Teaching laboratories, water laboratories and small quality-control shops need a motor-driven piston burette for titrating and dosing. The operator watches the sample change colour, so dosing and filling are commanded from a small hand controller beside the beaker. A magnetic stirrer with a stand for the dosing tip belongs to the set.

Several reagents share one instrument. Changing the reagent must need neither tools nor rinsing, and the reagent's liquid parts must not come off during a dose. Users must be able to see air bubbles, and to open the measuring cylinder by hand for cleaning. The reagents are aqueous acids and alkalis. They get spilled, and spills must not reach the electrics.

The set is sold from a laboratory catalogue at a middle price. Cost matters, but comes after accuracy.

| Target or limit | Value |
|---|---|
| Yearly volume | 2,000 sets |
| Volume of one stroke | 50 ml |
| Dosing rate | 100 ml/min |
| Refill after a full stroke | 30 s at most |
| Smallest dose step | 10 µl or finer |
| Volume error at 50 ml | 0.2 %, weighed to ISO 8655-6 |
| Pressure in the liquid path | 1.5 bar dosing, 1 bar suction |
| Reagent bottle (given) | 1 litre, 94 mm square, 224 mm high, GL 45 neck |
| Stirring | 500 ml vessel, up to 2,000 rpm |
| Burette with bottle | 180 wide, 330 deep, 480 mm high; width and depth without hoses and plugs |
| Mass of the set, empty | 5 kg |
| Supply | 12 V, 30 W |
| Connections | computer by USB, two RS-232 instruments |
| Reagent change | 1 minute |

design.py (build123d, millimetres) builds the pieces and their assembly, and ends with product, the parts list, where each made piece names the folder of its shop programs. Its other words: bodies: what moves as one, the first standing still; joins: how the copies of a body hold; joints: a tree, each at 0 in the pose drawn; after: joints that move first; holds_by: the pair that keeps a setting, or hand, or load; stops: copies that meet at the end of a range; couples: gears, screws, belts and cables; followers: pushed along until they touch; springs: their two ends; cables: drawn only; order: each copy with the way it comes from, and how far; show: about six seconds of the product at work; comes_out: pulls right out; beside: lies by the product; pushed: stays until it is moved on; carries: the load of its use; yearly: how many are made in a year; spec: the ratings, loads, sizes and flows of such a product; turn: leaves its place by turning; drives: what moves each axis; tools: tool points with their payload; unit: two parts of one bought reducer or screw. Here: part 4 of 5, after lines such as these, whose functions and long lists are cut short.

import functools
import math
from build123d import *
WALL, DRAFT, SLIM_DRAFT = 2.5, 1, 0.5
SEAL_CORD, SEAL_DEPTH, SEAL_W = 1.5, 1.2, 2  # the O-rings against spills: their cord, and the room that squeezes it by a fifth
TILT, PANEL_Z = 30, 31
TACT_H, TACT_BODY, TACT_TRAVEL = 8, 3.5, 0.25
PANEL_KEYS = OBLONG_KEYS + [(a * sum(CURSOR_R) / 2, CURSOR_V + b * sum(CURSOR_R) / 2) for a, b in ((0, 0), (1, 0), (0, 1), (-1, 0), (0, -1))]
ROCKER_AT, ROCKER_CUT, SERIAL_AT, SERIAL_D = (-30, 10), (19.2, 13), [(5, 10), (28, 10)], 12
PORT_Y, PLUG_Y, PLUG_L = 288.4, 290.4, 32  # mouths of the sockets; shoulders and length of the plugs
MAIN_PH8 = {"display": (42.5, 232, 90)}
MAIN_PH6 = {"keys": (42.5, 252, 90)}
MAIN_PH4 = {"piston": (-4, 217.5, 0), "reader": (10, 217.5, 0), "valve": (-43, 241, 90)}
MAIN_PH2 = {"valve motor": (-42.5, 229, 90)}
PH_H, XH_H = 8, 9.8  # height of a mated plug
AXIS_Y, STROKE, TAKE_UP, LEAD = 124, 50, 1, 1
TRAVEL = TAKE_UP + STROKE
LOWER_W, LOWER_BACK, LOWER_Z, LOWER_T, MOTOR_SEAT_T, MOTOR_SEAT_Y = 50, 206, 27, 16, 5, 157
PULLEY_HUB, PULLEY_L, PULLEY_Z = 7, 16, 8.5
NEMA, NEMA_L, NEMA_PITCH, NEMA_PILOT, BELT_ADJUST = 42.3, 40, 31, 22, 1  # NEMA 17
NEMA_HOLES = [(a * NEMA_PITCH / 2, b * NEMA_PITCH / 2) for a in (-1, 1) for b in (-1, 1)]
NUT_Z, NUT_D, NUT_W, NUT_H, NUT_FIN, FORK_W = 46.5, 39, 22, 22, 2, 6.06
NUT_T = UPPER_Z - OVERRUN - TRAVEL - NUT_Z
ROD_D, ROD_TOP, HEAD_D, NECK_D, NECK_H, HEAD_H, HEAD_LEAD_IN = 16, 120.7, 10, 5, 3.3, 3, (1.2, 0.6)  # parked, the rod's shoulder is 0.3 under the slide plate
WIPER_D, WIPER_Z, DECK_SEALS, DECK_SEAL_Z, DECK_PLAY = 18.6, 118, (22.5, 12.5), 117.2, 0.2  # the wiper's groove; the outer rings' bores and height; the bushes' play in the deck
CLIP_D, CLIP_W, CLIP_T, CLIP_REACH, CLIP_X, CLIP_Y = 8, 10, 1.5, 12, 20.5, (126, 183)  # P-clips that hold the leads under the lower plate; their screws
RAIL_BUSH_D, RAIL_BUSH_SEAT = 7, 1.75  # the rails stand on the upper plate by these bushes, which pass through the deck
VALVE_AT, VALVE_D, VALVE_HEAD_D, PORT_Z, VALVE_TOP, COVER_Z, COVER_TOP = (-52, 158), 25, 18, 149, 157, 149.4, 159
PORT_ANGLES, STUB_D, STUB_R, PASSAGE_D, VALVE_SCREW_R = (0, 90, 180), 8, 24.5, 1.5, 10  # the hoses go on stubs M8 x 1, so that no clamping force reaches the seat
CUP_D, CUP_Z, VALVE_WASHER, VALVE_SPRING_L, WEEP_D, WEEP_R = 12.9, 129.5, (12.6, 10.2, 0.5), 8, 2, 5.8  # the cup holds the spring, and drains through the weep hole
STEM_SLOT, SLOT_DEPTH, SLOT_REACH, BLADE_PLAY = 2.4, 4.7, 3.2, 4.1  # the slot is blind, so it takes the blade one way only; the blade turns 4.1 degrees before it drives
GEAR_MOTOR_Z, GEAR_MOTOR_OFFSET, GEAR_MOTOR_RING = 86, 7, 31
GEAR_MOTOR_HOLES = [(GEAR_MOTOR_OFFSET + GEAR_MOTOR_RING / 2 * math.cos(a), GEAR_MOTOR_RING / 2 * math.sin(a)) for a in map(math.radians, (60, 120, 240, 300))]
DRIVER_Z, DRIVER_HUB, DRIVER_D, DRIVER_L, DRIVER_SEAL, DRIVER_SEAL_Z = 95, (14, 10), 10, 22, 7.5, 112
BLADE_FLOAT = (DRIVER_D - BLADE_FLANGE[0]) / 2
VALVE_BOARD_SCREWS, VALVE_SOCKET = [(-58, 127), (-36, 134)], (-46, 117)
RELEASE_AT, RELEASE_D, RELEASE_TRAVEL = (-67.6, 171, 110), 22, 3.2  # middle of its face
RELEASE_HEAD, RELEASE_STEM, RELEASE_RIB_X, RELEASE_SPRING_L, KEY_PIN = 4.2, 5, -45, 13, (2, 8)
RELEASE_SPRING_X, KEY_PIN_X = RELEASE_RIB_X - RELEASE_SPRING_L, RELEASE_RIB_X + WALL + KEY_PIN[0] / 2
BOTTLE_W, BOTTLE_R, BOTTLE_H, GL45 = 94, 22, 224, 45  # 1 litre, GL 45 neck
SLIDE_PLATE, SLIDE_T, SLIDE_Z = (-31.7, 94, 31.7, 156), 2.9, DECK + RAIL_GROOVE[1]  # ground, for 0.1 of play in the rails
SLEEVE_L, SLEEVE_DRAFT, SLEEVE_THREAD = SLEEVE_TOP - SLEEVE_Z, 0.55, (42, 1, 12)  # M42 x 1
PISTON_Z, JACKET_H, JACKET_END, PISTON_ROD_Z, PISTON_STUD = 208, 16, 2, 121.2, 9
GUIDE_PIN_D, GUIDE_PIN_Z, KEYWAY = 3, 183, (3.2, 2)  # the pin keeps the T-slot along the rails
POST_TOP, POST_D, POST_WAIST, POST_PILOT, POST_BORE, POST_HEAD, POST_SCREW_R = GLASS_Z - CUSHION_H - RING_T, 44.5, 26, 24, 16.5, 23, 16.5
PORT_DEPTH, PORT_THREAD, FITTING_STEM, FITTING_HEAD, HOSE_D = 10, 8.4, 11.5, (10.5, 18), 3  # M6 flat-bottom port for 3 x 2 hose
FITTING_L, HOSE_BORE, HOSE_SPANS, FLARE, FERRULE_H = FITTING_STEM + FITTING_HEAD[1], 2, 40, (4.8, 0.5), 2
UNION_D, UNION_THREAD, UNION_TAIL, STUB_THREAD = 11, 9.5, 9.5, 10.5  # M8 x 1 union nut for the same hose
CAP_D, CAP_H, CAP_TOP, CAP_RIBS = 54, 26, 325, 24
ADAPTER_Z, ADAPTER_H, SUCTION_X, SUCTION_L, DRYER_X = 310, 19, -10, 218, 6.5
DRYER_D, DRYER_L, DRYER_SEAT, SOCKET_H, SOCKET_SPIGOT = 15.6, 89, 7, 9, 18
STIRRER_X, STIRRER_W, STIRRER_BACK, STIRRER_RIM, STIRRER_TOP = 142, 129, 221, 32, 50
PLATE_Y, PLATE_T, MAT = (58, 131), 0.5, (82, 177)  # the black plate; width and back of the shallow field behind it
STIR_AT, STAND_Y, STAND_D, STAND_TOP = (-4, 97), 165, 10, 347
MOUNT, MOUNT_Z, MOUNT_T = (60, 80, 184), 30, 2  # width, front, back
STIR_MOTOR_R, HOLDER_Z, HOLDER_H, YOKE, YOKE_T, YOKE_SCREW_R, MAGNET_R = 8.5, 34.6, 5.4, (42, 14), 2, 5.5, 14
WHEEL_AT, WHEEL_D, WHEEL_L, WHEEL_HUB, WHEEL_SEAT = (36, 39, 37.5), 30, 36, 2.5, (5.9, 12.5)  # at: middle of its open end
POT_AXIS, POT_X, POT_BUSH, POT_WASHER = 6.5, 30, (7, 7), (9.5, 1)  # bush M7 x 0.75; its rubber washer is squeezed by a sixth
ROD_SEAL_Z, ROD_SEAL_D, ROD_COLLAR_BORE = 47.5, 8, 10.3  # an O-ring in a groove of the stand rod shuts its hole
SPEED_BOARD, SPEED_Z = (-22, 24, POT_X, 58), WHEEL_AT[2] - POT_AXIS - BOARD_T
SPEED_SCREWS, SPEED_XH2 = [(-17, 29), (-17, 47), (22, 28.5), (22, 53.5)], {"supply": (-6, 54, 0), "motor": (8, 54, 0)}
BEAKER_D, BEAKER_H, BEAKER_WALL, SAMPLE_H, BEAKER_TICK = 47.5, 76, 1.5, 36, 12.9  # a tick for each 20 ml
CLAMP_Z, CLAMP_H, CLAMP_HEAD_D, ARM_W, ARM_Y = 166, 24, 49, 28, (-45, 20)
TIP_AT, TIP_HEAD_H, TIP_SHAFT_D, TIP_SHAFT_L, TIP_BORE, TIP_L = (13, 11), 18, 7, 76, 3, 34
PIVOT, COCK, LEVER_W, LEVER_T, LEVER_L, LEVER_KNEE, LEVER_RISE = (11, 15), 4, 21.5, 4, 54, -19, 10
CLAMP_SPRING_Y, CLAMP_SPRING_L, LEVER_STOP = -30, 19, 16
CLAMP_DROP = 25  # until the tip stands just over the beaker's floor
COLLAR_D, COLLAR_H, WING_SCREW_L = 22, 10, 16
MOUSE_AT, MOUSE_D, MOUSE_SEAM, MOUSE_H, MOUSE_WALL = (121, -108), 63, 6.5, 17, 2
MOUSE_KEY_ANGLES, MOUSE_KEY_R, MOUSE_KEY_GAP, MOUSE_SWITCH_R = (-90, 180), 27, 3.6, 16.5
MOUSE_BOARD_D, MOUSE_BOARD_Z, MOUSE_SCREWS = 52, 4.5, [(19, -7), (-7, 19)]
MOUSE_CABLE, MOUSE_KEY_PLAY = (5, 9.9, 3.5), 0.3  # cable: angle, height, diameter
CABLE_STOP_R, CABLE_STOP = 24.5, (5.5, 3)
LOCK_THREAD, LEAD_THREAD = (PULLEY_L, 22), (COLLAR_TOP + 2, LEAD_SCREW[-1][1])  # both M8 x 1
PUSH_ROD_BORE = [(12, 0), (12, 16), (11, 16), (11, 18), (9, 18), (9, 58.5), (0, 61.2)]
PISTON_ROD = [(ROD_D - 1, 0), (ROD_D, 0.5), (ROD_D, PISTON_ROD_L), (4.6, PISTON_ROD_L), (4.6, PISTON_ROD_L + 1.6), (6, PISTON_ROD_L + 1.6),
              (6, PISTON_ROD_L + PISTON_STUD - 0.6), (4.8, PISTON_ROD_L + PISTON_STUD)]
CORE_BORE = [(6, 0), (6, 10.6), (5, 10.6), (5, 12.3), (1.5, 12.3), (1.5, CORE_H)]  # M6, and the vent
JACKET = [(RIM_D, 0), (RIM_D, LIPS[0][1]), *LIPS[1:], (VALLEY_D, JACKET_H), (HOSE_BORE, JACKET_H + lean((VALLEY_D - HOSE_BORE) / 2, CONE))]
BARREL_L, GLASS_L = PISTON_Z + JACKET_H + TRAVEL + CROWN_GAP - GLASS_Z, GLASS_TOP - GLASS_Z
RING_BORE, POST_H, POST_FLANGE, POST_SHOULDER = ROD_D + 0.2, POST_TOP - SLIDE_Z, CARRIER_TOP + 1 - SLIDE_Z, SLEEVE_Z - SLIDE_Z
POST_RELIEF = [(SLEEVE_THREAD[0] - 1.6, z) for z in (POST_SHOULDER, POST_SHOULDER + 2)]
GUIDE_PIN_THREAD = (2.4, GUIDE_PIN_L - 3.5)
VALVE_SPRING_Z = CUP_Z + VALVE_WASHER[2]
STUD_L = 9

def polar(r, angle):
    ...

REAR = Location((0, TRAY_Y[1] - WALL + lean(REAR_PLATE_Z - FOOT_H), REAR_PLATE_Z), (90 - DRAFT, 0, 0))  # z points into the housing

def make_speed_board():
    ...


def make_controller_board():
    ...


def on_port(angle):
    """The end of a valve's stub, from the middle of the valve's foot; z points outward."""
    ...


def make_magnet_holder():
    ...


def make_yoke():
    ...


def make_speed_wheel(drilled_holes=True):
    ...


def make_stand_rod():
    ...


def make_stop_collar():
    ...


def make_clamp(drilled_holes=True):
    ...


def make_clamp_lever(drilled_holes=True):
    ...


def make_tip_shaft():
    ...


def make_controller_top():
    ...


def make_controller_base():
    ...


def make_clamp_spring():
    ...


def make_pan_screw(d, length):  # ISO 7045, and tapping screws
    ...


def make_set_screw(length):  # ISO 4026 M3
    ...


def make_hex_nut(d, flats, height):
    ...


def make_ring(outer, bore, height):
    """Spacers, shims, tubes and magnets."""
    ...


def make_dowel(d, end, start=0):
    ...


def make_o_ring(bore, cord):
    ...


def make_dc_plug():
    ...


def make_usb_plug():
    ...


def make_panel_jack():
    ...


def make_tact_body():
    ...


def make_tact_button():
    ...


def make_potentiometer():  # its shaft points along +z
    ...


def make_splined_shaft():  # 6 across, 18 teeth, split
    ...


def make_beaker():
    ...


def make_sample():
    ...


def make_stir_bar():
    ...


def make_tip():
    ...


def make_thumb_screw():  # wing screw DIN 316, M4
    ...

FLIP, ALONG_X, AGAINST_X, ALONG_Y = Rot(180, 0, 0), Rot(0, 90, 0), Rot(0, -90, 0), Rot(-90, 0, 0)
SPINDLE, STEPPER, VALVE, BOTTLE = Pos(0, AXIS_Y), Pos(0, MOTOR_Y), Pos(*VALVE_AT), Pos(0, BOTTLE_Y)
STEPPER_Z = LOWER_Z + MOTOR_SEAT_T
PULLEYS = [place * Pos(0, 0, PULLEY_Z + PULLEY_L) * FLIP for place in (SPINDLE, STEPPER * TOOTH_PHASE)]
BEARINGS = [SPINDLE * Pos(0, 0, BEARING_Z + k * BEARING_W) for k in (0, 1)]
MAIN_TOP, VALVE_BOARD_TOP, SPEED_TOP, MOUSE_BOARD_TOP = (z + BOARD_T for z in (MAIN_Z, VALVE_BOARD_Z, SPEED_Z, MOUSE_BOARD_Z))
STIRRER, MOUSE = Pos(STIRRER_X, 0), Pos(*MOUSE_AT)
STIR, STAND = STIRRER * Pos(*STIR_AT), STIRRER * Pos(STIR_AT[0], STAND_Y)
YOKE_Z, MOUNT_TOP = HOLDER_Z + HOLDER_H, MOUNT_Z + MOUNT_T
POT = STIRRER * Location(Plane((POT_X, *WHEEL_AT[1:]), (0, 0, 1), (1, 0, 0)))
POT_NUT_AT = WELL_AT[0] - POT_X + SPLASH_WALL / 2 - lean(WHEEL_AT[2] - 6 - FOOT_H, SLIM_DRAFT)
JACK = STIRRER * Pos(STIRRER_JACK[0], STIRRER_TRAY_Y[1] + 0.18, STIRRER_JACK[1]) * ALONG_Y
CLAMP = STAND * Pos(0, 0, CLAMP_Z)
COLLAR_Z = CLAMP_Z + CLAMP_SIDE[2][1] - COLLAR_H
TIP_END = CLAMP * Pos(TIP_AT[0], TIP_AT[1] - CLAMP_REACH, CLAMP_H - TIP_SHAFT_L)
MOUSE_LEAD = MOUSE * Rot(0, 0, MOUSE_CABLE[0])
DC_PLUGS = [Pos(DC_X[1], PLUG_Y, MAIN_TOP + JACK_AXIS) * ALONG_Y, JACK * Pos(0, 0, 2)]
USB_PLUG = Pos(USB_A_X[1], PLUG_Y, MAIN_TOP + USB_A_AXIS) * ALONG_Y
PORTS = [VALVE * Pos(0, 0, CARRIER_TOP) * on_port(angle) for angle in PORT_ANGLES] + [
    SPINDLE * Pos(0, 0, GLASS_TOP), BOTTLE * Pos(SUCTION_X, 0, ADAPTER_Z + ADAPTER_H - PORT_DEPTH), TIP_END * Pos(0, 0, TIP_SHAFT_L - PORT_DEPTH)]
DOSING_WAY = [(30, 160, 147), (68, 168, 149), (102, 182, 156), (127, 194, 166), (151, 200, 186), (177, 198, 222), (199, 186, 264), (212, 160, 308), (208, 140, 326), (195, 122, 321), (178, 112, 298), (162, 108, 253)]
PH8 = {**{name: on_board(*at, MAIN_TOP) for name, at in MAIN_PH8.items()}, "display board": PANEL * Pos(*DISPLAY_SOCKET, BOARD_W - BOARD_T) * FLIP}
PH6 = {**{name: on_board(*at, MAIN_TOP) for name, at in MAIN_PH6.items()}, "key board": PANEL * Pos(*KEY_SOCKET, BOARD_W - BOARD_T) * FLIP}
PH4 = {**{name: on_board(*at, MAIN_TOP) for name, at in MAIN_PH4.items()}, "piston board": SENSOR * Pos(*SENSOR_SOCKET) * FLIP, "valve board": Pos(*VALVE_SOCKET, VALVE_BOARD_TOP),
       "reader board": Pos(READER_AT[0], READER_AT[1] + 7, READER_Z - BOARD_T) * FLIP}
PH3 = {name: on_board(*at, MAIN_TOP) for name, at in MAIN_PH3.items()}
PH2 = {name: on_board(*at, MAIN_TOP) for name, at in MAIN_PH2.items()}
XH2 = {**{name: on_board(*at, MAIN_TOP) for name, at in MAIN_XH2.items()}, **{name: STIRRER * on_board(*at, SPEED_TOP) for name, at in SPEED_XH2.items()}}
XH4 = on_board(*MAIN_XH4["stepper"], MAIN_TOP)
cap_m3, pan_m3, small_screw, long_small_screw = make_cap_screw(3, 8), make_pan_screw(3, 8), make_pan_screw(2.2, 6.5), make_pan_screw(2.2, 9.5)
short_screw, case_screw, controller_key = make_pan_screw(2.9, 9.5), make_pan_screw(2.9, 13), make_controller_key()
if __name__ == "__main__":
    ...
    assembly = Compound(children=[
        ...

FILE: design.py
        *[STIR * Pos(s * STIR_MOTOR_R, 0, MOUNT_TOP) * make_pan_screw(2.5, 4) for s in (-1, 1)],  # Stirrer motor screw
        STIR * Pos(0, 0, HOLDER_Z) * make_magnet_holder(),  # Magnet holder-1
        STIR * Pos(0, 9, HOLDER_Z + HOLDER_H / 2) * ALONG_Y * make_set_screw(8),  # Holder set screw-1
        STIR * Pos(0, 0, YOKE_Z) * make_yoke(),  # Yoke-1
        *[STIR * Pos(s * YOKE_SCREW_R, 0, YOKE_Z + YOKE_T) * make_pan_screw(2, 6) for s in (-1, 1)],  # Yoke screw
        *[STIR * Pos(s * MAGNET_R, 0, YOKE_Z + YOKE_T) * make_ring(12, 0, 4) for s in (-1, 1)],  # Magnet
        STIRRER * Pos(0, 0, SPEED_Z) * make_speed_board(),  # Speed board-1
        *[STIRRER * Pos(*at, SPEED_TOP) * small_screw for at in SPEED_SCREWS],  # Speed board screw
        POT * make_potentiometer(),  # Potentiometer-1
        POT * make_splined_shaft(),  # Potentiometer shaft-1
        POT * make_ring(POT_WASHER[0], POT_BUSH[0], POT_WASHER[1]),  # Potentiometer seal-1
        POT * Pos(0, 0, POT_NUT_AT) * make_hex_nut(POT_BUSH[0], 10, 2),  # Potentiometer nut-1
        POT * Pos(0, 0, WHEEL_AT[0] - POT_X) * make_speed_wheel(),  # Speed wheel-1
        JACK * make_panel_jack(),  # Stirrer jack-1
        JACK * Pos(0, 0, -WALL - 0.1) * FLIP * make_hex_nut(8, 13, 4),  # Jack nut-1
        *[place * make_dc_plug() for place in DC_PLUGS],  # DC plug
        STIR * Pos(0, 0, STIRRER_TOP) * make_beaker(),  # Beaker-1
        STIR * Pos(0, 0, STIRRER_TOP) * make_sample(),  # Sample-1
        STIR * Pos(0, 0, STIRRER_TOP + BEAKER_WALL + 4) * make_stir_bar(),  # Stir bar-1
        # Stand and clamp
        STAND * Pos(0, 0, MOUNT_TOP - STUD_L) * make_stand_rod(),  # Stand rod-1
        STAND * Pos(0, 0, ROD_SEAL_Z) * make_o_ring(ROD_SEAL_D, SEAL_CORD),  # Rod seal-1
        STAND * Pos(0, 0, COLLAR_Z) * make_stop_collar(),  # Stop collar-1
        STAND * Pos(0, STAND_D / 2 + WING_SCREW_L, COLLAR_Z + COLLAR_H / 2) * ALONG_Y * make_thumb_screw(),  # Thumb screw-1
        CLAMP * make_clamp(),  # Clamp-1
        CLAMP * Pos(0, *PIVOT) * Rot(-COCK, 0, 0) * make_clamp_lever(),  # Clamp lever-1
        CLAMP * Pos(-ARM_W / 2, *PIVOT) * ALONG_X * make_dowel(2, ARM_W),  # Lever pin-1
        CLAMP * Pos(0, CLAMP_SPRING_Y, WALL) * make_clamp_spring(),  # Clamp spring-1
        TIP_END * make_tip_shaft(),  # Tip shaft-1
        TIP_END * make_tip(),  # Dosing tip-1
        # Hand controller
        MOUSE * make_controller_base(),  # Controller base-1
        MOUSE * make_controller_top(),  # Controller top-1
        MOUSE * Pos(0, 0, MOUSE_BOARD_Z) * make_controller_board(),  # Controller board-1
        MOUSE * Rot(0, 0, MOUSE_KEY_ANGLES[0]) * controller_key,  # Dose key-1
        MOUSE * Rot(0, 0, MOUSE_KEY_ANGLES[1]) * controller_key,  # Fill key-1
        *[MOUSE * Pos(*polar(MOUSE_SWITCH_R, turn), MOUSE_BOARD_TOP) * make_tact_body() for turn in MOUSE_KEY_ANGLES],  # Controller switch

        *[MOUSE * Pos(*polar(MOUSE_SWITCH_R, turn), MOUSE_BOARD_TOP) * make_tact_button() for turn in MOUSE_KEY_ANGLES],  # Switch button
        *[MOUSE * Pos(*at, MOUSE_BOARD_Z - MOUSE_WALL) * FLIP * long_small_screw for at in MOUSE_SCREWS],  # Controller screw
        MOUSE_LEAD * Pos(CABLE_STOP_R, 0, MOUSE_CABLE[1]) * ALONG_X * make_ring(CABLE_STOP[0], MOUSE_CABLE[2], CABLE_STOP[1]),  # Cable stop-1
        USB_PLUG * make_usb_plug(),  # USB plug-1
    ])


# ---- The product
X, Y, Z, LEFT, FRONT, UNDER = [1, 0, 0], [0, 1, 0], [0, 0, 1], [-1, 0, 0], [0, -1, 0], [0, 0, -1]
OUT_OF_PANEL, INTO_PANEL = [0, -polar(1, TILT)[0], polar(1, TILT)[1]], [0, polar(1, TILT)[0], -polar(1, TILT)[1]]
OUT_OF_REAR, INTO_REAR = [0, polar(1, DRAFT)[0], -polar(1, DRAFT)[1]], [0, -polar(1, DRAFT)[0], polar(1, DRAFT)[1]]
WHITE, GREY, BLACK, CREAM, HOSE_GREY = "#f0f1f3 plastic", "#8d939b plastic", "#17171b plastic", "#ece8d8 plastic", "#9aa5b1 plastic"
STAINLESS, SHEET, GALVANISED, ALUMINIUM, ACETAL = "stainless steel 303", "stainless steel 304", "galvanised steel DX51D", "aluminium 6061-T6", "acetal (POM)"
STEPPER_NAME, GEAR_MOTOR_NAME = "hybrid stepper motor 42 x 40, 1.8 degrees, 1.7 A, 1.6 ohm, 0.42 N m", "DC spur gear motor, 37 across, 12 V 6 W, 20 rpm, 0.9 N m"
STIR_MOTOR_NAME, TACT_NAME = "flat DC motor 32 x 20, 12 V, 2400 rpm, 5 mN m", "tactile key switch, 6 square, 8 high, through-hole, 1.6 N"
POT_NAME = "sealed right-angle potentiometer 9 mm, 100k linear, bush M7 x 0.75, splined split shaft 20"
UNIT_TRAVEL, CLAMP_LIFT, CLAMP_CLEAR, VALVE_TURN = 120, 190, 100, PORT_ANGLES[1]
COLLAR_DROP = COLLAR_Z - STIRRER_TOP + PLATE_T  # until it lands on the stirrer


def made(name, material, finish, threads=None, folder=None):
    return {name: {"folder": folder or name.lower().replace(" ", "_"), "material": material, "finish": finish, **({"threads": threads} if threads else {})}}


def bought(name, material, finish, grams, **more):
    return {"bought": name, "material": material, "finish": finish, "grams": grams, **more}


def thread(male, d, pitch, start, end):
    """A thread between two points, or between two heights on the z axis."""
    start, end = (list(p) if isinstance(p, tuple) else [0, 0, p] for p in (start, end))
    return {"male": male, "d": d, "pitch": pitch, "from": start, "to": end}


def copies(name, *numbers):
    return [f"{name}-{n}" for n in numbers]


def every(name, count):
    return copies(name, *range(1, count + 1))


def put(names, way=None, travel=30, **more):
    names = [names] if isinstance(names, str) else names
    return {"put": names, **({"from": way, "travel": travel} if way else {}), **more}


def point(place, x=0, y=0, z=0):
    return [round(v, 2) for v in (place * Pos(x, y, z)).position]


def axis_of(place, sign=1):
    return [round(sign * v, 4) for v in Plane(place).z_dir]


def lead(d, finish, start, way, end):
    """A cable between two places, which it leaves and enters along their z axes."""
    return {"d": d, "finish": finish, "through": [["frame", point(start), axis_of(start)], *[["frame", list(p)] for p in way], ["frame", point(end), axis_of(end, -1)]]}


def pair(start, way, end):
    """A red and a black wire; start and end are the places of each."""
    return [lead(1.2, colour, start[k], [(x + 1.6 * k - 0.8, y, z) for x, y, z in way], end[k]) for k, colour in enumerate(("red plastic", "black plastic"))]


def clipped(side, out, up, first=0):
    """A lead's way through the clips of one side, from the first one on; out and up place it in their loops."""
    return [(side * (CLIP_X + CLIP_REACH + out), y + s * CLIP_W / 2, LOWER_Z - CLIP_T - CLIP_D / 2 + up) for y in CLIP_Y[first:] for s in (-1, 1)]


def arch(start, end, top):
    """A lead's slack: a half circle up to height top, from over one point of the floor to over another."""
    middle, half = (Vector(*start[:2]) + Vector(*end[:2])) / 2, (Vector(*start[:2]) - Vector(*end[:2])) / 2
    return [point(Pos(middle + half * c), z=top + half.length * (s - 1)) for c, s in (polar(1, angle) for angle in range(0, 181, 45))]


def ph(name):
    return {**PH2, **PH3, **PH4, **PH6, **PH8}[name] * Pos(0, 0, PH_H)


def xh(name):
    return [XH2[name] * Pos(s * 1.25, 0, XH_H) for s in (-1, 1)]


MAIN_SOCKETS = every("DC socket", 2) + every("USB-A socket", 2) + every("Signal lead socket", 3) + every("Serial lead socket", 2) + [
    "USB-B socket-1", "Stepper lead socket-1", "Panel lead socket-1", "Key lead socket-1", "Motor lead socket-1", "Power lead socket-1"]
DOSING, FILLING = {"valve": 0, "plug": 0}, {"valve": VALVE_TURN + BLADE_PLAY, "plug": VALVE_TURN}
KEY_BODIES = {"dose key": "Dose key-1", "fill key": "Fill key-1"}

product = {
    "name": "Benchtop piston burette with 50 ml exchange unit, magnetic stirrer and hand controller",
    "yearly": 2000,
    "pieces": {
        # Base
        **made("Shell", "PP", WHITE), **made("Tray", "PC-ABS", GREY), **made("Front panel", "PC-ABS", WHITE), **made("Key foil", "PET", BLACK), **made("Window pane", "PET", "clear"),
        **made("Rail", "aluminium 6063-T6", "aluminium"), **made("Rail bush", ALUMINIUM, "aluminium"),
        **made("Release key", ACETAL, "#3a3d42 plastic"), **made("Release spring", "stainless steel 304", "stainless steel"),
        **made("Rear plate", SHEET, "stainless steel"),
        **{name: entry for board in ("Main", "Key", "Piston sensor", "Valve sensor", "Speed", "Controller") for name, entry in made(f"{board} board", "FR4", "green plastic").items()},
        "Display": bought("3.5 inch TFT module, 320 x 240, SPI, 3.3 V 0.4 W", "glass", "#b9d4f2 plastic", 55),
        "Tag reader": bought("RFID reader module with antenna, 13.56 MHz, I2C, 3.3 V 0.1 W", "FR4", "blue plastic", 4),
        "Panel switch": bought(TACT_NAME + ", sealed", "pa6", "black plastic", 0.3),
        "Power switch": {"bought": "SWITCH rocker"},
        "Serial socket": bought("round 4-pole panel socket, M12 x 1, RS-232", "brass", "nickel", 6, threads=[thread(True, SERIAL_D, 1, 0, -9)]),
        "Socket nut": bought("thin panel nut M12x1, hexagon 14, 2 thick, brass", "brass", "nickel", 1.1, threads=[thread(False, SERIAL_D, 1, 0, 2)]),
        "DC socket": bought("DC board socket 5.5 x 2.1, 3 A", "pa6", "black plastic", 1.5),
        "USB-A socket": bought("USB-A board socket", "steel", "nickel", 2),
        "USB-B socket": bought("USB-B board socket", "steel", "nickel", 3),
        "USB-A cap": bought("soft cap for a USB-A socket", "rubber EPDM", "black rubber", 0.8),
        "USB-B cap": bought("soft cap for a USB-B socket", "rubber EPDM", "black rubber", 1),
        "Serial cap": bought("soft cap for a round 4-pole panel socket", "rubber EPDM", "black rubber", 0.5),
        "Panel lead socket": bought("JST PH header with keyed plug, 8 poles", "pa6", CREAM, 0.7),
        "Key lead socket": bought("JST PH header with keyed plug, 6 poles", "pa6", CREAM, 0.5),
        "Signal lead socket": bought("JST PH header with keyed plug, 4 poles", "pa6", CREAM, 0.4),
        "Serial lead socket": bought("JST PH header with keyed plug, 3 poles", "pa6", CREAM, 0.3),
        "Motor lead socket": bought("JST PH header with keyed plug, 2 poles, 2 A", "pa6", CREAM, 0.2),
        "Power lead socket": bought("JST XH header with keyed plug, 2 poles, 3 A", "pa6", CREAM, 0.4),
        "Stepper lead socket": bought("JST XH header with keyed plug, 4 poles, 3 A", "pa6", CREAM, 0.7),
        # Piston and valve drives
        **made("Lower plate", ALUMINIUM, "aluminium"), **made("Upper plate", ALUMINIUM, "aluminium"), **made("Column", ALUMINIUM, "aluminium"),
        **made("Bearing retainer", SHEET, "stainless steel"), **made("Deck bush", ACETAL, CREAM), **made("Driver bush", ACETAL, CREAM),
        **made("Lead screw", STAINLESS, "stainless steel", [thread(True, 8, LEAD, *LOCK_THREAD), thread(True, 8, LEAD, *LEAD_THREAD)]),
        **made("Lead nut", "phosphor bronze", "bronze", [thread(False, 8, LEAD, 0, NUT_H), thread(True, 12, 1, NUT_T + 2, NUT_H)]),
        **made("Push rod", STAINLESS, "stainless steel", [thread(False, 12, 1, 0, PUSH_ROD_BORE[1][1])]),
        **made("Valve bracket", GALVANISED, "zinc steel"), **made("Valve driver", "stainless steel 304", "stainless steel"), **made("Valve flag", SHEET, "stainless steel"),
        **made("Valve blade", "stainless steel 316", "stainless steel"),
        "Bearing outer ring": {"bought": "BEARING 608"}, "Bearing inner ring": {"bought": "BEARING 608"},
        "Lock nut": {"bought": "ISO4035 M8x1"}, "Guide rod": {"bought": "ISO2338 6x80"},
        **{name: {"bought": f"ORING {bore}x{SEAL_CORD}", "material": "rubber FKM"} for name, bore in (
            ("Wiper ring", ROD_D), ("Deck bush seal", DECK_SEALS[0]), ("Driver bush seal", DECK_SEALS[1]), ("Driver seal", DRIVER_SEAL), ("Rail seal", RAIL_BUSH_D), ("Rod seal", ROD_SEAL_D))},
        "Lead clip": bought("nylon P-clip 8 mm, 10 wide, M4, black", "pa6", "black plastic", 0.9, flexible=True),
        "Stepper motor": bought(STEPPER_NAME, "steel", "blackened steel", 275, threads=[thread(False, 3, 0.5, (*at, 0), (*at, -4.5)) for at in NEMA_HOLES]),
        "Stepper shaft": bought(STEPPER_NAME, "steel", "steel", 4.6),
        "Pulley": bought("timing pulley GT2, 20 teeth, 6 mm belt, bore 5", ALUMINIUM, "aluminium", 6, threads=[thread(False, 3, 0.5, *[(*polar(r, turn), PULLEY_HUB / 2) for r in (2.5, 8)]) for turn in (0, 90)]),
        "Belt": bought("timing belt round-tooth 2 mm, 6 wide, endless, 158 long, 79 teeth", "rubber", "black rubber", 1.2, flexible=True),
        "Valve motor": bought(GEAR_MOTOR_NAME, "steel", "zinc steel", 163, threads=[thread(False, 3, 0.5, (*at, 0), (*at, -3.5)) for at in GEAR_MOTOR_HOLES]),
        "Valve motor shaft": bought(GEAR_MOTOR_NAME, "steel", "steel", 7),
        **{name: bought("slotted light barrier ITR9608", "PC", "black plastic", 0.8) for name in ("Piston light barrier", "Valve light barrier")},
        "Spacer": bought("round spacer M3 x 4, bore 3.2, outside 6, nylon", "pa6", "natural white nylon", 0.1),
        # Exchange unit
        **made("Carrier", "PP", WHITE), **made("Bottle holder", "PP", "#1c2a4a plastic"), **made("Tower", "PP", WHITE), **made("Slide plate", SHEET, "stainless steel"),
        **made("Sleeve", "polysulfone (PSU)", "#1868d8 clear", [thread(False, *SLEEVE_THREAD[:2], 0, SLEEVE_THREAD[2])]),
        **made("Cylinder post", ALUMINIUM, "aluminium", [thread(True, *SLEEVE_THREAD[:2], POST_RELIEF[1][1], POST_H), thread(False, 4, 0.7, *[(0, d / 2, GUIDE_PIN_Z - SLIDE_Z) for d in (POST_BORE, POST_D)])]),
        **made("Guide pin", STAINLESS, "stainless steel", [thread(True, 4, 0.7, *GUIDE_PIN_THREAD)]),
        **made("Centring ring", "PP", WHITE), **made("Piston jacket", "PTFE", WHITE),
        **made("Piston core", "stainless steel 316", "stainless steel", [thread(False, 6, 1, 0, CORE_BORE[1][1])]),
        **made("Piston rod", STAINLESS, "stainless steel", [thread(True, 6, 1, PISTON_ROD[4][1], PISTON_ROD[-1][1])]),
        **made("Valve body", "PP", WHITE, [thread(True, STUB_D, 1, *[tuple(point(on_port(angle), z=z)) for z in (0, -STUB_THREAD)]) for angle in PORT_ANGLES]),
        **made("Valve plug", "PTFE", WHITE), **made("Valve stem", STAINLESS, "stainless steel"), **made("Valve cover", "PP", WHITE), **made("Valve spring", "stainless steel 304", "stainless steel"),
        **made("Valve bush", ACETAL, CREAM), **made("Valve washer", SHEET, "stainless steel"),
        **made("Bottle adapter", "PTFE", WHITE, [thread(False, 8, 1.25, (DRYER_X, 0, 0), (DRYER_X, 0, ADAPTER_H)), thread(False, 6, 1, (SUCTION_X, 0, ADAPTER_H - PORT_THREAD), (SUCTION_X, 0, ADAPTER_H))]),
        **made("Tube socket", "PP", WHITE, [thread(True, 8, 1.25, 0, SOCKET_SPIGOT - 2)]), **made("Drying tube", "PP", "#e9ebee plastic"),
        "Glass cylinder": bought("50 ml burette cylinder, precision-bore borosilicate glass 38.8 x 35.7, bore within 0.01, outside within 0.2, with cone and M8 x 1 neck, "
                                 "foot ground to 74 from the shoulder within 0.1, inside length within 0.5", "glass", "clear", 38, threads=[thread(True, STUB_D, 1, GLASS_L, GLASS_L - STUB_THREAD)]),
        "Piston ring": {"bought": "ORING 29.5x2", "material": "rubber FKM"}, "Cushion ring": {"bought": "ORING 35x2.5", "material": "rubber EPDM"},
        "Tag": bought("RFID disc tag 20 mm with a centre hole", "PVC", "black plastic", 0.6),
        "Hose fitting": bought("M6 flange fitting for 3 mm hose", "PP", CREAM, 1.6, threads=[thread(True, 6, 1, FITTING_STEM, PORT_DEPTH - PORT_THREAD + 0.4)]),
        "Hose nut": bought("M8 x 1 union nut for flared 3 mm hose", "PP", CREAM, 1.1, threads=[thread(False, STUB_D, 1, -UNION_THREAD, FLARE[1])]),
        **{f"{name} hose": bought(f"FEP hose 3 x 2 x {length}, flared", "PTFE", HOSE_GREY, round(length * 0.0085, 1), flexible=True, tube=HOSE_D)
           for name, length in (("Suction", 770), ("Cylinder", 440))},
        "Ferrule": bought("ETFE ferrule for 3 mm hose", "PTFE", WHITE, 0.05),
        "Bottle": bought("square amber glass bottle, 1 litre, GL 45", "glass", "#140b08 plastic", 560, threads=[thread(True, GL45, 4, BOTTLE_H - 20, BOTTLE_H - 2)]),
        "Bottle cap": bought("GL 45 screw cap with 34 mm aperture", "PP", "#8e93a3 plastic", 12, threads=[thread(False, GL45, 4, 0, CAP_H - WALL)]),
        # Stirrer, stand and clamp
        **made("Stirrer top", "PC-ABS", WHITE), **made("Stirrer tray", "PC-ABS", GREY), **made("Stirrer plate", "PET", BLACK), **made("Speed wheel", "ABS", BLACK),
        **made("Motor mount", GALVANISED, "zinc steel"), **made("Magnet holder", ALUMINIUM, "aluminium"), **made("Yoke", GALVANISED, "zinc steel"),
        **made("Stand rod", STAINLESS, "stainless steel", [thread(True, 6, 1, 0, STUD_L - 1.6)]), **made("Stop collar", ALUMINIUM, "black anodised aluminium"),
        **made("Clamp", "PP", WHITE), **made("Clamp lever", ACETAL, BLACK), **made("Clamp spring", "stainless steel 304", "stainless steel"),
        **made("Tip shaft", "PTFE", "#c9cdd2 plastic", [thread(False, 6, 1, TIP_SHAFT_L - PORT_THREAD, TIP_SHAFT_L)]),
        "Stirrer motor": bought(STIR_MOTOR_NAME, "steel", "zinc steel", 48, threads=[thread(False, 2.5, 0.45, (s * STIR_MOTOR_R, 0, 0), (s * STIR_MOTOR_R, 0, -3)) for s in (-1, 1)]),
        "Stirrer motor shaft": bought(STIR_MOTOR_NAME, "steel", "steel", 0.4),
        "Magnet": {"bought": "MAGNET 12x4"}, "Clinch nut": {"bought": "CLINCH M6"}, "Stirrer jack": {"bought": "JACK 5.5x2.1"}, "Jack nut": {"bought": "ISO4035 M8x1"},
        "Potentiometer": bought(POT_NAME, "brass", "nickel", 3.6, threads=[thread(True, POT_BUSH[0], 0.75, 0, POT_BUSH[1])]), "Potentiometer shaft": bought(POT_NAME, "brass", "nickel", 4.4),
        "Potentiometer nut": bought("thin panel nut M7x0.75, hexagon 10, 2 thick, brass", "brass", "nickel", 0.8, threads=[thread(False, POT_BUSH[0], 0.75, 0, 2)]),
        "Potentiometer seal": bought("rubber sealing washer 7 x 9.5 x 1", "rubber EPDM", "black rubber", 0.04),
        "DC plug": bought("moulded DC plug 5.5 x 2.1", "PVC", "black plastic", 5),
        "Thumb screw": bought("wing screw M4 x 16, DIN 316", STAINLESS, "blackened steel", 4.8, threads=[thread(True, 4, 0.7, 0, -WING_SCREW_L)]),
        "Beaker": bought("borosilicate beaker 100 ml, tall form", "glass", "clear", 45, prop=True),
        "Sample": bought("aqueous sample with indicator, 50 ml", "water", "#1560d8 plastic", 48, prop=True),
        "Stir bar": bought("PTFE-coated stirring magnet 25 x 8", "PTFE", WHITE, 4),
        "Dosing tip": bought("fluoropolymer dosing tip with a barbed spigot, 1 mm bore", "PTFE", "#2a62c8 plastic", 1),
        # Hand controller
        **made("Controller top", "ABS", WHITE), **made("Controller base", "ABS", GREY),
        **made("Dose key", "ABS", BLACK, folder="controller_key"), **made("Fill key", "ABS", "#a9b4b8 plastic", folder="controller_key"),
        "Controller switch": bought(TACT_NAME, "pa6", "black plastic", 0.25), "Switch button": bought(TACT_NAME, "pom", "grey plastic", 0.07),
        "Cable stop": bought("crimp ring for a 3.5 mm cable", "brass", "nickel", 0.3),
        "USB plug": bought("moulded USB-A plug", "PVC", "#c9cbcd plastic", 8),
        # Fasteners. The lock nut, the set screws and the push rod's thread go in with thread locker, the rail screws with sealant; piston and guide pin go in dry, to come out for service.
        "Key pin": bought("centre-grooved pin ISO 8742, 2 x 8", STAINLESS, "stainless steel", 0.2),
        "Lever pin": bought("centre-grooved pin ISO 8742, 2 x 28", STAINLESS, "stainless steel", 0.7),
        **{name: {"bought": size, "material": "stainless steel A2", "finish": "stainless steel"} for size, names in {
            "TAPPING 2.9x13": ["Housing screw", "Panel screw", "Slide screw", "Stirrer screw", "Mount screw"], "TAPPING 2.9x9.5": ["Main board screw"], "TAPPING 2.9x19": ["Tower screw"],
            "TAPPING 2.2x6.5": ["Panel board screw", "Reader screw", "Speed board screw", "Tag screw"], "TAPPING 2.2x9.5": ["Controller screw"], "TAPPING 2.2x13": ["Valve screw"],
            "ISO4762 M3x8": ["Retainer screw", "Stepper screw", "Bracket screw"], "ISO4762 M4x25": ["Lower column screw"], "ISO10642 M4x16": ["Upper column screw"], "ISO10642 M4x20": ["Rail screw"],
            "ISO10642 M3x10": ["Post screw"], "ISO7045 M4x8": ["Clip screw"], "ISO7089 M4": ["Clip washer"],
            "ISO7045 M3x8": ["Piston board screw", "Valve board screw"], "ISO7045 M3x5": ["Valve motor screw", "Rear screw"], "ISO7045 M2.5x4": ["Stirrer motor screw"], "ISO7045 M2x6": ["Yoke screw"],
            "ISO4026 M3x4": ["Driver set screw"], "ISO4026 M3x5": ["Pulley set screw", "Pulley lock screw"], "ISO4026 M3x8": ["Holder set screw"]}.items() for name in names},
        "Base foot": {"bought": "FOOT 10x3"}, "Stirrer foot": {"bought": "FOOT 10x3"},
    },
    "bodies": {
        "frame": ["Shell-1"],
        "stepper rotor": ["Stepper shaft-1", "Pulley-2", "Pulley set screw-2", "Pulley lock screw-2"],
        "spindle": ["Lead screw-1", *every("Bearing inner ring", 2), "Lock nut-1", "Pulley-1", "Pulley set screw-1", "Pulley lock screw-1"],
        "ram": ["Lead nut-1", "Push rod-1"],
        "valve driver": ["Valve motor shaft-1", "Valve driver-1", "Driver set screw-1", "Valve flag-1", "Driver seal-1"],
        "blade": ["Valve blade-1"],
        "release key": ["Release key-1", "Key pin-1"],
        "unit": ["Carrier-1", "Bottle holder-1", "Tower-1", "Slide plate-1", *every("Slide screw", 2), *every("Tower screw", 2), "Tag-1", "Tag screw-1", "Cylinder post-1", *every("Post screw", 4), "Guide pin-1",
                 "Centring ring-1", "Glass cylinder-1", "Cushion ring-1", "Sleeve-1", "Valve body-1", "Valve spring-1", "Valve washer-1", "Valve bush-1", "Valve cover-1", *every("Valve screw", 2), *every("Hose nut", 4),
                 "Suction hose-1", "Cylinder hose-1", "Bottle-1", "Bottle adapter-1", "Bottle cap-1", "Hose fitting-1", "Ferrule-1", "Tube socket-1", "Drying tube-1"],
        "piston": ["Piston rod-1", "Piston core-1", *every("Piston ring", 2), "Piston jacket-1"],
        "valve plug": ["Valve plug-1", "Valve stem-1"],
        "stirrer rotor": ["Stirrer motor shaft-1", "Magnet holder-1", "Holder set screw-1", "Yoke-1", *every("Yoke screw", 2), *every("Magnet", 2), "Stir bar-1"],
        "speed wheel": ["Potentiometer shaft-1", "Speed wheel-1"],
        "collar": ["Stop collar-1"],
        "thumb screw": ["Thumb screw-1"],
        "clamp": ["Clamp-1", "Clamp spring-1", "Tip shaft-1", "Dosing tip-1", "Hose fitting-2"],
        "clamp lever": ["Clamp lever-1", "Lever pin-1"],
        **{body: [key, f"Switch button-{n}"] for n, (body, key) in enumerate(KEY_BODIES.items(), 1)},
    },
    "joins": [
        *[[foot, tray, "glue"] for name, tray in (("Base foot", "Tray-1"), ("Stirrer foot", "Stirrer tray-1")) for foot in every(name, 4)],
        ["Key foil-1", "Front panel-1", "glue"], ["Window pane-1", "Key foil-1", "glue"], ["Stirrer plate-1", "Stirrer top-1", "glue"], *[[magnet, "Yoke-1", "glue"] for magnet in every("Magnet", 2)],
        *[[part, board, "solder"] for board, parts in {
            "Main board-1": MAIN_SOCKETS, "Key board-1": every("Panel switch", len(PANEL_KEYS)) + ["Key lead socket-2"], "Display-1": ["Panel lead socket-2"], "Tag reader-1": ["Signal lead socket-6"],
            "Piston sensor board-1": every("Piston light barrier", 2) + ["Signal lead socket-4"], "Valve sensor board-1": every("Valve light barrier", 2) + ["Signal lead socket-5"],
            "Speed board-1": ["Potentiometer-1", *copies("Power lead socket", 2, 3)], "Controller board-1": every("Controller switch", 2)}.items() for part in parts],
        ["Power switch-1", "Rear plate-1", "snap"], ["Valve flag-1", "Valve driver-1", "weld"], ["Piston jacket-1", "Piston core-1", "snap"], ["Ferrule-1", "Suction hose-1", "crimp"],
        *[[a + "-1", b + "-1", "press"] for a, b in (
            ("Guide rod", "Lower plate"), ("Deck bush", "Upper plate"), ("Driver bush", "Upper plate"), ("Key pin", "Release key"), ("Valve plug", "Valve stem"),
            ("Clinch nut", "Motor mount"), ("Speed wheel", "Potentiometer shaft"), ("Lever pin", "Clamp lever"), ("Dosing tip", "Tip shaft"))],
        ["Valve cover-1", "Valve body-1", "press"], ["Drying tube-1", "Tube socket-1", "press"], ["Tip shaft-1", "Clamp-1", "press"],
        ["DC plug-1", "DC socket-2", "press"], ["DC plug-2", "Stirrer jack-1", "press"], ["USB plug-1", "USB-A socket-2", "press"],
        ["USB-A cap-1", "USB-A socket-1", "press"], ["USB-B cap-1", "USB-B socket-1", "press"], *[[f"Serial cap-{n}", f"Serial socket-{n}", "press"] for n in (1, 2)],
        ["Bottle holder-1", "Carrier-1", "rests"], ["Bottle-1", "Bottle holder-1", "rests"], ["Beaker-1", "Stirrer plate-1", "rests"], ["Sample-1", "Beaker-1", "rests"],
        *[[key, f"Switch button-{n}", "rests"] for n, key in enumerate(KEY_BODIES.values(), 1)],
        ["Stir bar-1", "Magnet-1", "magnet"],  # both magnets hold it, through 5.5 mm of air, housing and glass
    ],
    "joints": [
        {"name": "dose", "type": "slide", "on": "frame", "moves": "ram", "at": point(SPINDLE, z=NUT_Z), "axis": Z, "range": [0, TRAVEL]},
        {"name": "spindle", "type": "hinge", "on": "frame", "moves": "spindle", "at": point(BEARINGS[1]), "axis": Z},
        {"name": "stepper", "type": "hinge", "on": "frame", "moves": "stepper rotor", "at": point(STEPPER, z=STEPPER_Z), "axis": Z},
        {"name": "valve", "type": "hinge", "on": "frame", "moves": "valve driver", "at": point(VALVE, z=GEAR_MOTOR_Z), "axis": Z, "range": [-BLADE_PLAY, VALVE_TURN + BLADE_PLAY]},
        # The blade floats in PTFE grease; it has its whole way only with the unit off, for the stem's slot leads it
        {"name": "float", "type": "slide", "on": "valve driver", "moves": "blade", "at": point(VALVE, z=DRIVER_Z + DRIVER_L), "axis": X, "range": [-BLADE_FLOAT, BLADE_FLOAT],
         "after": {"release": RELEASE_TRAVEL, "exchange": UNIT_TRAVEL}},
        {"name": "release", "type": "slide", "on": "frame", "moves": "release key", "at": list(RELEASE_AT), "axis": X, "range": [0, RELEASE_TRAVEL]},
        # The unit comes off to the back, and only when parked as drawn: the risen push rod bolts it, and so does the blade in the steel stem at any other valve position
        {"name": "exchange", "type": "slide", "on": "frame", "moves": "unit", "at": point(SPINDLE, z=SLIDE_Z), "axis": Y, "range": [0, UNIT_TRAVEL], "comes_out": True, "after": {"release": RELEASE_TRAVEL},
         "holds_by": ["Release key-1", "Carrier-1"]},
        {"name": "piston", "type": "slide", "on": "unit", "moves": "piston", "at": point(SPINDLE, z=PISTON_Z), "axis": Z, "range": [0, TRAVEL]},
        {"name": "plug", "type": "hinge", "on": "unit", "moves": "valve plug", "at": point(VALVE, z=PORT_Z), "axis": Z, "range": [-BLADE_PLAY, VALVE_TURN + BLADE_PLAY]},
        {"name": "stir", "type": "hinge", "on": "frame", "moves": "stirrer rotor", "at": point(STIR, z=MOUNT_Z), "axis": Z},
        {"name": "speed", "type": "hinge", "on": "frame", "moves": "speed wheel", "at": point(POT), "axis": X, "range": [-150, 150], "holds_by": ["Potentiometer-1", "Potentiometer shaft-1"]},
        {"name": "collar", "type": "slide", "on": "frame", "moves": "collar", "at": point(STAND, z=COLLAR_Z), "axis": Z, "range": [-COLLAR_DROP, CLAMP_LIFT], "comes_out": True,
         "after": {"thumb screw": 360, "lever": COCK, "clamp.slide": CLAMP_LIFT}, "holds_by": ["Thumb screw-1", "Stand rod-1"]},
        {"name": "thumb screw", "type": "screw", "on": "collar", "moves": "thumb screw", "at": point(STAND, z=COLLAR_Z + COLLAR_H / 2), "axis": Y, "pitch": 0.7, "range": [0, 9 * 360], "comes_out": True},
        {"name": "clamp", "type": "turn-slide", "on": "frame", "moves": "clamp", "at": point(CLAMP), "axis": Z, "range": {"slide": [-CLAMP_DROP, CLAMP_LIFT], "turn": [-180, 180]}, "comes_out": True,
         "after": {"lever": COCK, "thumb screw": 360, "collar": -CLAMP_DROP, "clamp.slide": CLAMP_CLEAR}, "holds_by": ["Clamp lever-1", "Stand rod-1"]},
        {"name": "lever", "type": "hinge", "on": "clamp", "moves": "clamp lever", "at": point(CLAMP, 0, *PIVOT), "axis": X, "range": [0, COCK]},
        *[{"name": body, "type": "slide", "on": "frame", "moves": body, "at": point(MOUSE, *polar(MOUSE_SWITCH_R, turn), MOUSE_H), "axis": UNDER, "range": [0, TACT_TRAVEL],
           "holds_by": [f"Controller switch-{n}", f"Switch button-{n}"]} for n, (body, turn) in enumerate(zip(KEY_BODIES, MOUSE_KEY_ANGLES), 1)],
    ],
    "stops": [
        {"joint": "release", "at": 0, "between": ["Key pin-1", "Shell-1"]}, {"joint": "release", "at": RELEASE_TRAVEL, "between": ["Release key-1", "Shell-1"]},
        {"joint": "clamp.slide", "at": -CLAMP_DROP, "between": ["Clamp-1", "Stop collar-1"]}, {"joint": "lever", "at": COCK, "between": ["Clamp lever-1", "Clamp-1"]},
        {"joint": "collar", "at": -COLLAR_DROP, "between": ["Stop collar-1", "Stirrer top-1"]},
        *[{"joint": "float", "at": s * BLADE_FLOAT, "between": ["Valve blade-1", "Driver bush-1"]} for s in (-1, 1)],
    ],
    "couples": [
        {"follows": "spindle", "drive": "dose", "ratio": -360 / LEAD, "between": ["Lead screw-1", "Lead nut-1"]},
        {"follows": "stepper", "drive": "spindle", "between": ["Pulley-2", "Pulley-1"], "belt": "Belt-1"},
    ],
    "followers": [{"joint": "piston", "between": ["Piston rod-1", "Push rod-1"], "pushed": True}, {"joint": "plug", "between": ["Valve stem-1", "Valve blade-1"], "pushed": True}],
    "springs": [
        {"copy": "Release spring-1", "from": ["frame", [RELEASE_RIB_X, *RELEASE_AT[1:]]], "to": ["release key", [RELEASE_SPRING_X, *RELEASE_AT[1:]]]},
        {"copy": "Valve spring-1", "from": ["unit", point(VALVE, z=VALVE_SPRING_Z)], "to": ["valve plug", point(VALVE, z=VALVE_SPRING_Z + VALVE_SPRING_L)]},
        {"copy": "Clamp spring-1", "from": ["clamp", point(CLAMP, 0, CLAMP_SPRING_Y, WALL)], "to": ["clamp lever", point(CLAMP, 0, CLAMP_SPRING_Y, WALL + CLAMP_SPRING_L)]},
    ],
    "drives": [
        # The M8 x 1 screw runs in PTFE grease, a store of which lies in the push rod; 150 N take 0.10 N m, and the motor gives 0.19 N m at 1.1 A and 150 rpm.
        # Lips (50 N), wiper (5 N) and hoses (13 N) ask 0.05 N m, and 0.10 if the screw ran dry. 10,000 full steps make a stroke, filled in 20 s.
        # They are counted from the light barriers, which darken 4.5 mm over its bottom and 4.8 mm under its top; a count that doesn't come out there is shown as an error.
        {"joint": "dose", "by": ["Stepper motor-1", "Stepper shaft-1"], "rated": 150, "peak": 280, "speed": 2.5},
        # Plug, washer and seal take 0.07 N m. The bridge holds the motor to 0.5 N m, half of what the plug bears: a stuck plug stalls it, and the flag misses its barrier.
        # The motor runs on for 0.16 s after the flag darkens a barrier, which centres the ports.
        {"joint": "valve", "by": ["Valve motor-1", "Valve motor shaft-1"], "rated": 0.5, "peak": 0.5, "speed": 100},
        {"joint": "stir", "by": ["Stirrer motor-1", "Stirrer motor shaft-1"], "rated": 0.005, "peak": 0.012, "speed": 12000},
    ],
    "tools": [{"on": "Piston jacket-1", "at": point(SPINDLE, z=PISTON_Z + JACKET[-1][1]), "payload_kg": 0.05}],
    # Rails: 12 V 2.5 A from the power pack, through DC socket 1, the 2 A fuse and the power switch; 3.3 V 0.5 A (step-down module on 12 V) for logic, display and sensors, which take 0.3 A.
    # 5 V 2 A (a second module) feeds the USB-A sockets alone, each through a 0.75 A resettable fuse whose output the processor watches, and with 150 uF; all three USB ports have ESD diodes.
    # Stepper: two DRV8870 bridges on 12 V, 4-core lead. By their reference inputs the processor limits them to 1.1 A a phase at full speed, and to 0.77 A near standstill. Valve motor: a DRV8871, limited to 0.3 A, red and black wires.
    # Light barriers of piston and valve, tag reader, keys and display: processor inputs and buses, each by its own lead. On START/STOP the processor shuts the bridges; the power switch cuts their supply.
    # DC socket 2 lies behind a 0.5 A resettable fuse and a diode, so a power pack that is plugged in there feeds nothing.
    # Stirrer: 12 V 0.3 A from DC socket 2 by its lead and jack to the speed board, whose timer and MOSFET chop it for the motor. Hand controller: 5 V and data from USB-A socket 2.
    # The leads inside the base are as long as they run here. They are clipped to the drive frame, outside the belt guard; behind it they arch over the main board,
    # so that the tray comes 80 mm off while they are plugged in
    "cables": [
        {"d": HOSE_D, "finish": HOSE_GREY, "through": [["unit", point(PORTS[0], z=UNION_TAIL), X], *[["unit" if z < 200 else "clamp", [x, y, z]] for x, y, z in DOSING_WAY], ["clamp", point(PORTS[5], z=FITTING_L), UNDER]]},
        lead(3, "black plastic", STEPPER * Pos(0, NEMA / 2, STEPPER_Z + NEMA_L - 4.5) * ALONG_Y, [(0, 225, 67), (0, 246, 67), (4, 256, 67), (14, 260, 67), (24, 256, 67), (28, 246, 66), (28, 230, 61), (27, 220, 47)],
             XH4 * Pos(0, 0, XH_H)),
        *pair([VALVE * Pos(GEAR_MOTOR_OFFSET, s * 11, GEAR_MOTOR_Z - 63.3) * FLIP for s in (-1, 1)],
              [(-38, 168.5, 13), *clipped(-1, 0, -2.5, 1), (-33, 200, 20), (-35, 209, 27), *arch((-36, 212), MAIN_PH2["valve motor"], 58)], [ph("valve motor") * Pos(s, 0) for s in (-1, 1)]),

        lead(3.5, "grey plastic", ph("piston board"),
             [(-6, 79, 73), (-18, 75, 60), (-28, 86, 38), (-30.7, 104, 25), *clipped(-1, -1.8, 1.1), (-30.5, 198, 27), (-30.5, 203, 38), *arch((-30.5, 204), MAIN_PH4["piston"], 64)], ph("piston")),
        lead(3.5, "grey plastic", ph("reader board"), [(49, 152, 72), (43, 154, 46), (35, 164, 29), *clipped(1, 0, 2.1, 1), (32.5, 198, 28), (32.5, 202, 38), *arch((32.5, 203), MAIN_PH4["reader"], 64)], ph("reader")),
        lead(3.5, "grey plastic", ph("valve board"), [*arch(VALVE_SOCKET, (-52, 95), 113)[1:], (-50, 94, 66), (-42, 98, 38), (-35.5, 109, 25.5), *clipped(-1, 1.8, 1.1), (-37, 198, 26), (-43, 206, 37),
                                                      *arch((-46, 208), MAIN_PH4["valve"], 70)], ph("valve")),
        lead(3.5, "grey plastic", ph("display board"),
             [(8, 66, 72), (22, 76, 50), (29, 90, 29), (30.7, 106, 22), *clipped(1, -1.8, -1.1), (32, 198, 22), (35, 206, 31), *arch((37, 208), MAIN_PH8["display"], 60)], ph("display")),
        lead(3.5, "grey plastic", ph("key board"), [(25, 55, 61), (32, 72, 42), (36, 90, 26), (35, 106, 21.5), *clipped(1, 1.8, -1.1), (37, 197, 22), (42, 204, 32), *arch((44, 206), MAIN_PH6["keys"], 72)], ph("keys")),
        *pair([REAR * Pos(ROCKER_AT[0] + s * 3.4, ROCKER_AT[1], 17.1) for s in (-1, 1)], [(-35, 261, 45)], xh("switch")),
        *[lead(3.5, "grey plastic", REAR * Pos(*at, 14), [], ph(name)) for at, name in zip(SERIAL_AT, ("serial 1", "serial 2"))],
        lead(3.5, "black rubber", DC_PLUGS[0] * Pos(0, 0, PLUG_L), [(47, 337, 16), (66, 337, 7), (90, 312, 3), (110, 275, 13)], DC_PLUGS[1] * Pos(0, 0, PLUG_L)),
        *pair([JACK * Pos(s * 2, 0, -13) * FLIP for s in (-1, 1)], [(104, 186, 21), (101, 150, 28), (104, 90, 39), (118, 66, 43), (132, 57, 45.3)], xh("supply")),
        *pair([STIR * Pos(s * 10, 0, MOUNT_Z - 19.5) * FLIP for s in (-1, 1)], [(144, 78, 7.5), (150, 68, 24), (150, 63, 42), (150, 58, 45.3)], xh("motor")),
        lead(MOUSE_CABLE[2], "#c9cbcd plastic", MOUSE_LEAD * Pos(MOUSE_BOARD_D / 2 - 8, 0, MOUSE_BOARD_TOP + MOUSE_CABLE[2] / 2) * ALONG_X,
             [*[point(MOUSE_LEAD, r, 0, MOUSE_CABLE[1]) for r in (CABLE_STOP_R + CABLE_STOP[1] / 2, MOUSE_D / 2 - 1)], (164, -102, 7), (187, -88, 2.2), (211, -70, 2.2), (221, -46, 2.2),
              (225, 4, 2.2), (233, 67, 2.2), (246, 109, 2.2), (242, 130, 2.2), (222, 150, 2.2), (212, 200, 2.2), (186, 262, 2.2), (125, 312, 2.2), (66, 350, 2.2), (36, 356, 6), (21, 341, 16)], USB_PLUG * Pos(0, 0, PLUG_L)),
    ],
    "order": [
        {"group": "spindle", "steps": [
            put("Lead screw-1"), put(["Bearing retainer-1"], UNDER, 45), put(["Bearing outer ring-2", "Bearing inner ring-2"], UNDER, 40),
            put(["Bearing outer ring-1", "Bearing inner ring-1"], UNDER, 35), put("Lock nut-1", UNDER)]},
        {"group": "ram", "steps": [put("Lead nut-1"), put("Push rod-1", Z)]},
        {"group": "upper plate", "steps": [put("Upper plate-1"), put("Deck bush-1", Z), put("Driver bush-1", Z), put(["Wiper ring-1", "Deck bush seal-1", "Driver bush seal-1"], Z)]},
        {"group": "piston sensors", "steps": [put("Piston sensor board-1"), put(every("Piston light barrier", 2), Y), put("Signal lead socket-4", FRONT)]},
        {"group": "valve sensors", "steps": [put("Valve sensor board-1"), put(every("Valve light barrier", 2) + ["Signal lead socket-5"], Z)]},
        {"group": "valve driver", "steps": [put("Valve driver-1"), put("Valve flag-1", Z), put("Driver seal-1", Z)]},
        {"group": "valve drive", "steps": [
            put("Valve bracket-1"), put(["Valve motor-1", "Valve motor shaft-1"], UNDER, 90), put(every("Valve motor screw", 4), Z), put(every("Spacer", 2), Z), put("@valve sensors", Z),
            put(every("Valve board screw", 2), Z), put("@valve driver", Z), put("Driver set screw-1", LEFT)]},
        {"group": "drive", "steps": [
            put("Lower plate-1"), put("@spindle", Z, 45), put(every("Retainer screw", 2), Z), put("@ram", Z, 70), put("Guide rod-1", Z, 30), put(every("Column", 4), Z),
            put(every("Lower column screw", 4), UNDER), put(["Stepper motor-1", "Stepper shaft-1"], Z), put(every("Stepper screw", 4), UNDER), put(every("Pulley", 2), UNDER),
            *[put(f"Pulley {kind} screw-{n}", axis_of(place * way), 10) for n, place in enumerate(PULLEYS, 1) for kind, way in (("set", ALONG_Y), ("lock", ALONG_X))],
            put("Belt-1", in_place="wound"),  # the endless belt is laid round both pulleys, and the three slide on together
            put("@valve drive", LEFT, 40), put("Valve blade-1", Z), put("@upper plate", Z), put(every("Upper column screw", 4), Z),
            put(every("Bracket screw", 2), LEFT),  # they are tightened once the driver stands in its bush, which locates the valve drive
            put(every("Rail bush", 4), Z), put(every("Rail seal", 4), Z),
            put("@piston sensors", FRONT), put(every("Piston board screw", 2), FRONT),
            *[put(every(name, 4), UNDER) for name in ("Lead clip", "Clip washer", "Clip screw")]]},
        {"group": "key board", "steps": [put("Key board-1"), put(every("Panel switch", len(PANEL_KEYS)), OUT_OF_PANEL), put("Key lead socket-2", INTO_PANEL)]},
        {"group": "foil", "steps": [put("Key foil-1"), put("Window pane-1", INTO_PANEL)]},
        {"group": "panel", "steps": [
            put("Front panel-1"), put("Display-1", INTO_PANEL), put("Panel lead socket-2", INTO_PANEL), put("@key board", INTO_PANEL), put(every("Panel board screw", 8), INTO_PANEL), put("@foil", OUT_OF_PANEL)]},
        {"group": "main board", "steps": [put("Main board-1"), put(MAIN_SOCKETS, Z)]},
        {"group": "rear plate", "steps": [put("Rear plate-1"), put(["Power switch-1", *every("Serial socket", 2)], OUT_OF_REAR), put(every("Socket nut", 2), INTO_REAR)]},
        {"group": "tray", "steps": [
            put("Tray-1"), put("@rear plate", path=[[0, -7, 0], [0, 0, 80]]), put(every("Rear screw", 4), OUT_OF_REAR), put("@main board", path=[[0, -17, 0], [0, 0, 80]]), put(every("Main board screw", 4), Z),
            put(every("Base foot", 4), UNDER)]},
        {"group": "piston", "steps": [put("Piston core-1"), put("Piston ring-1", Z), put("Piston ring-2", Z), put("Piston jacket-1", Z), put("Piston rod-1", UNDER)]},
        {"group": "post", "steps": [
            put("Cylinder post-1"), put("Centring ring-1", Z), put("Cushion ring-1", Z), put("@piston", Z, 95), put("Guide pin-1", Y), put("Slide plate-1", UNDER), put(every("Post screw", 4), UNDER)]},
        {"group": "plug", "steps": [put("Valve stem-1"), put("Valve plug-1", Z)]},
        {"group": "valve", "steps": [put("Valve body-1"), put("Valve cover-1", Z), *[put(f"Hose nut-{n + 1}", axis_of(PORTS[n])) for n in range(3)]]},
        {"group": "bottle adapter", "steps": [put("Bottle adapter-1"), put("Tube socket-1", Z), put("Ferrule-1", Z)]},
        {"group": "bottle", "steps": [put("Bottle-1"), put("@bottle adapter", Z, 45), put("Bottle cap-1", Z, 45), put("Hose fitting-1", Z), put("Drying tube-1", Z)]},
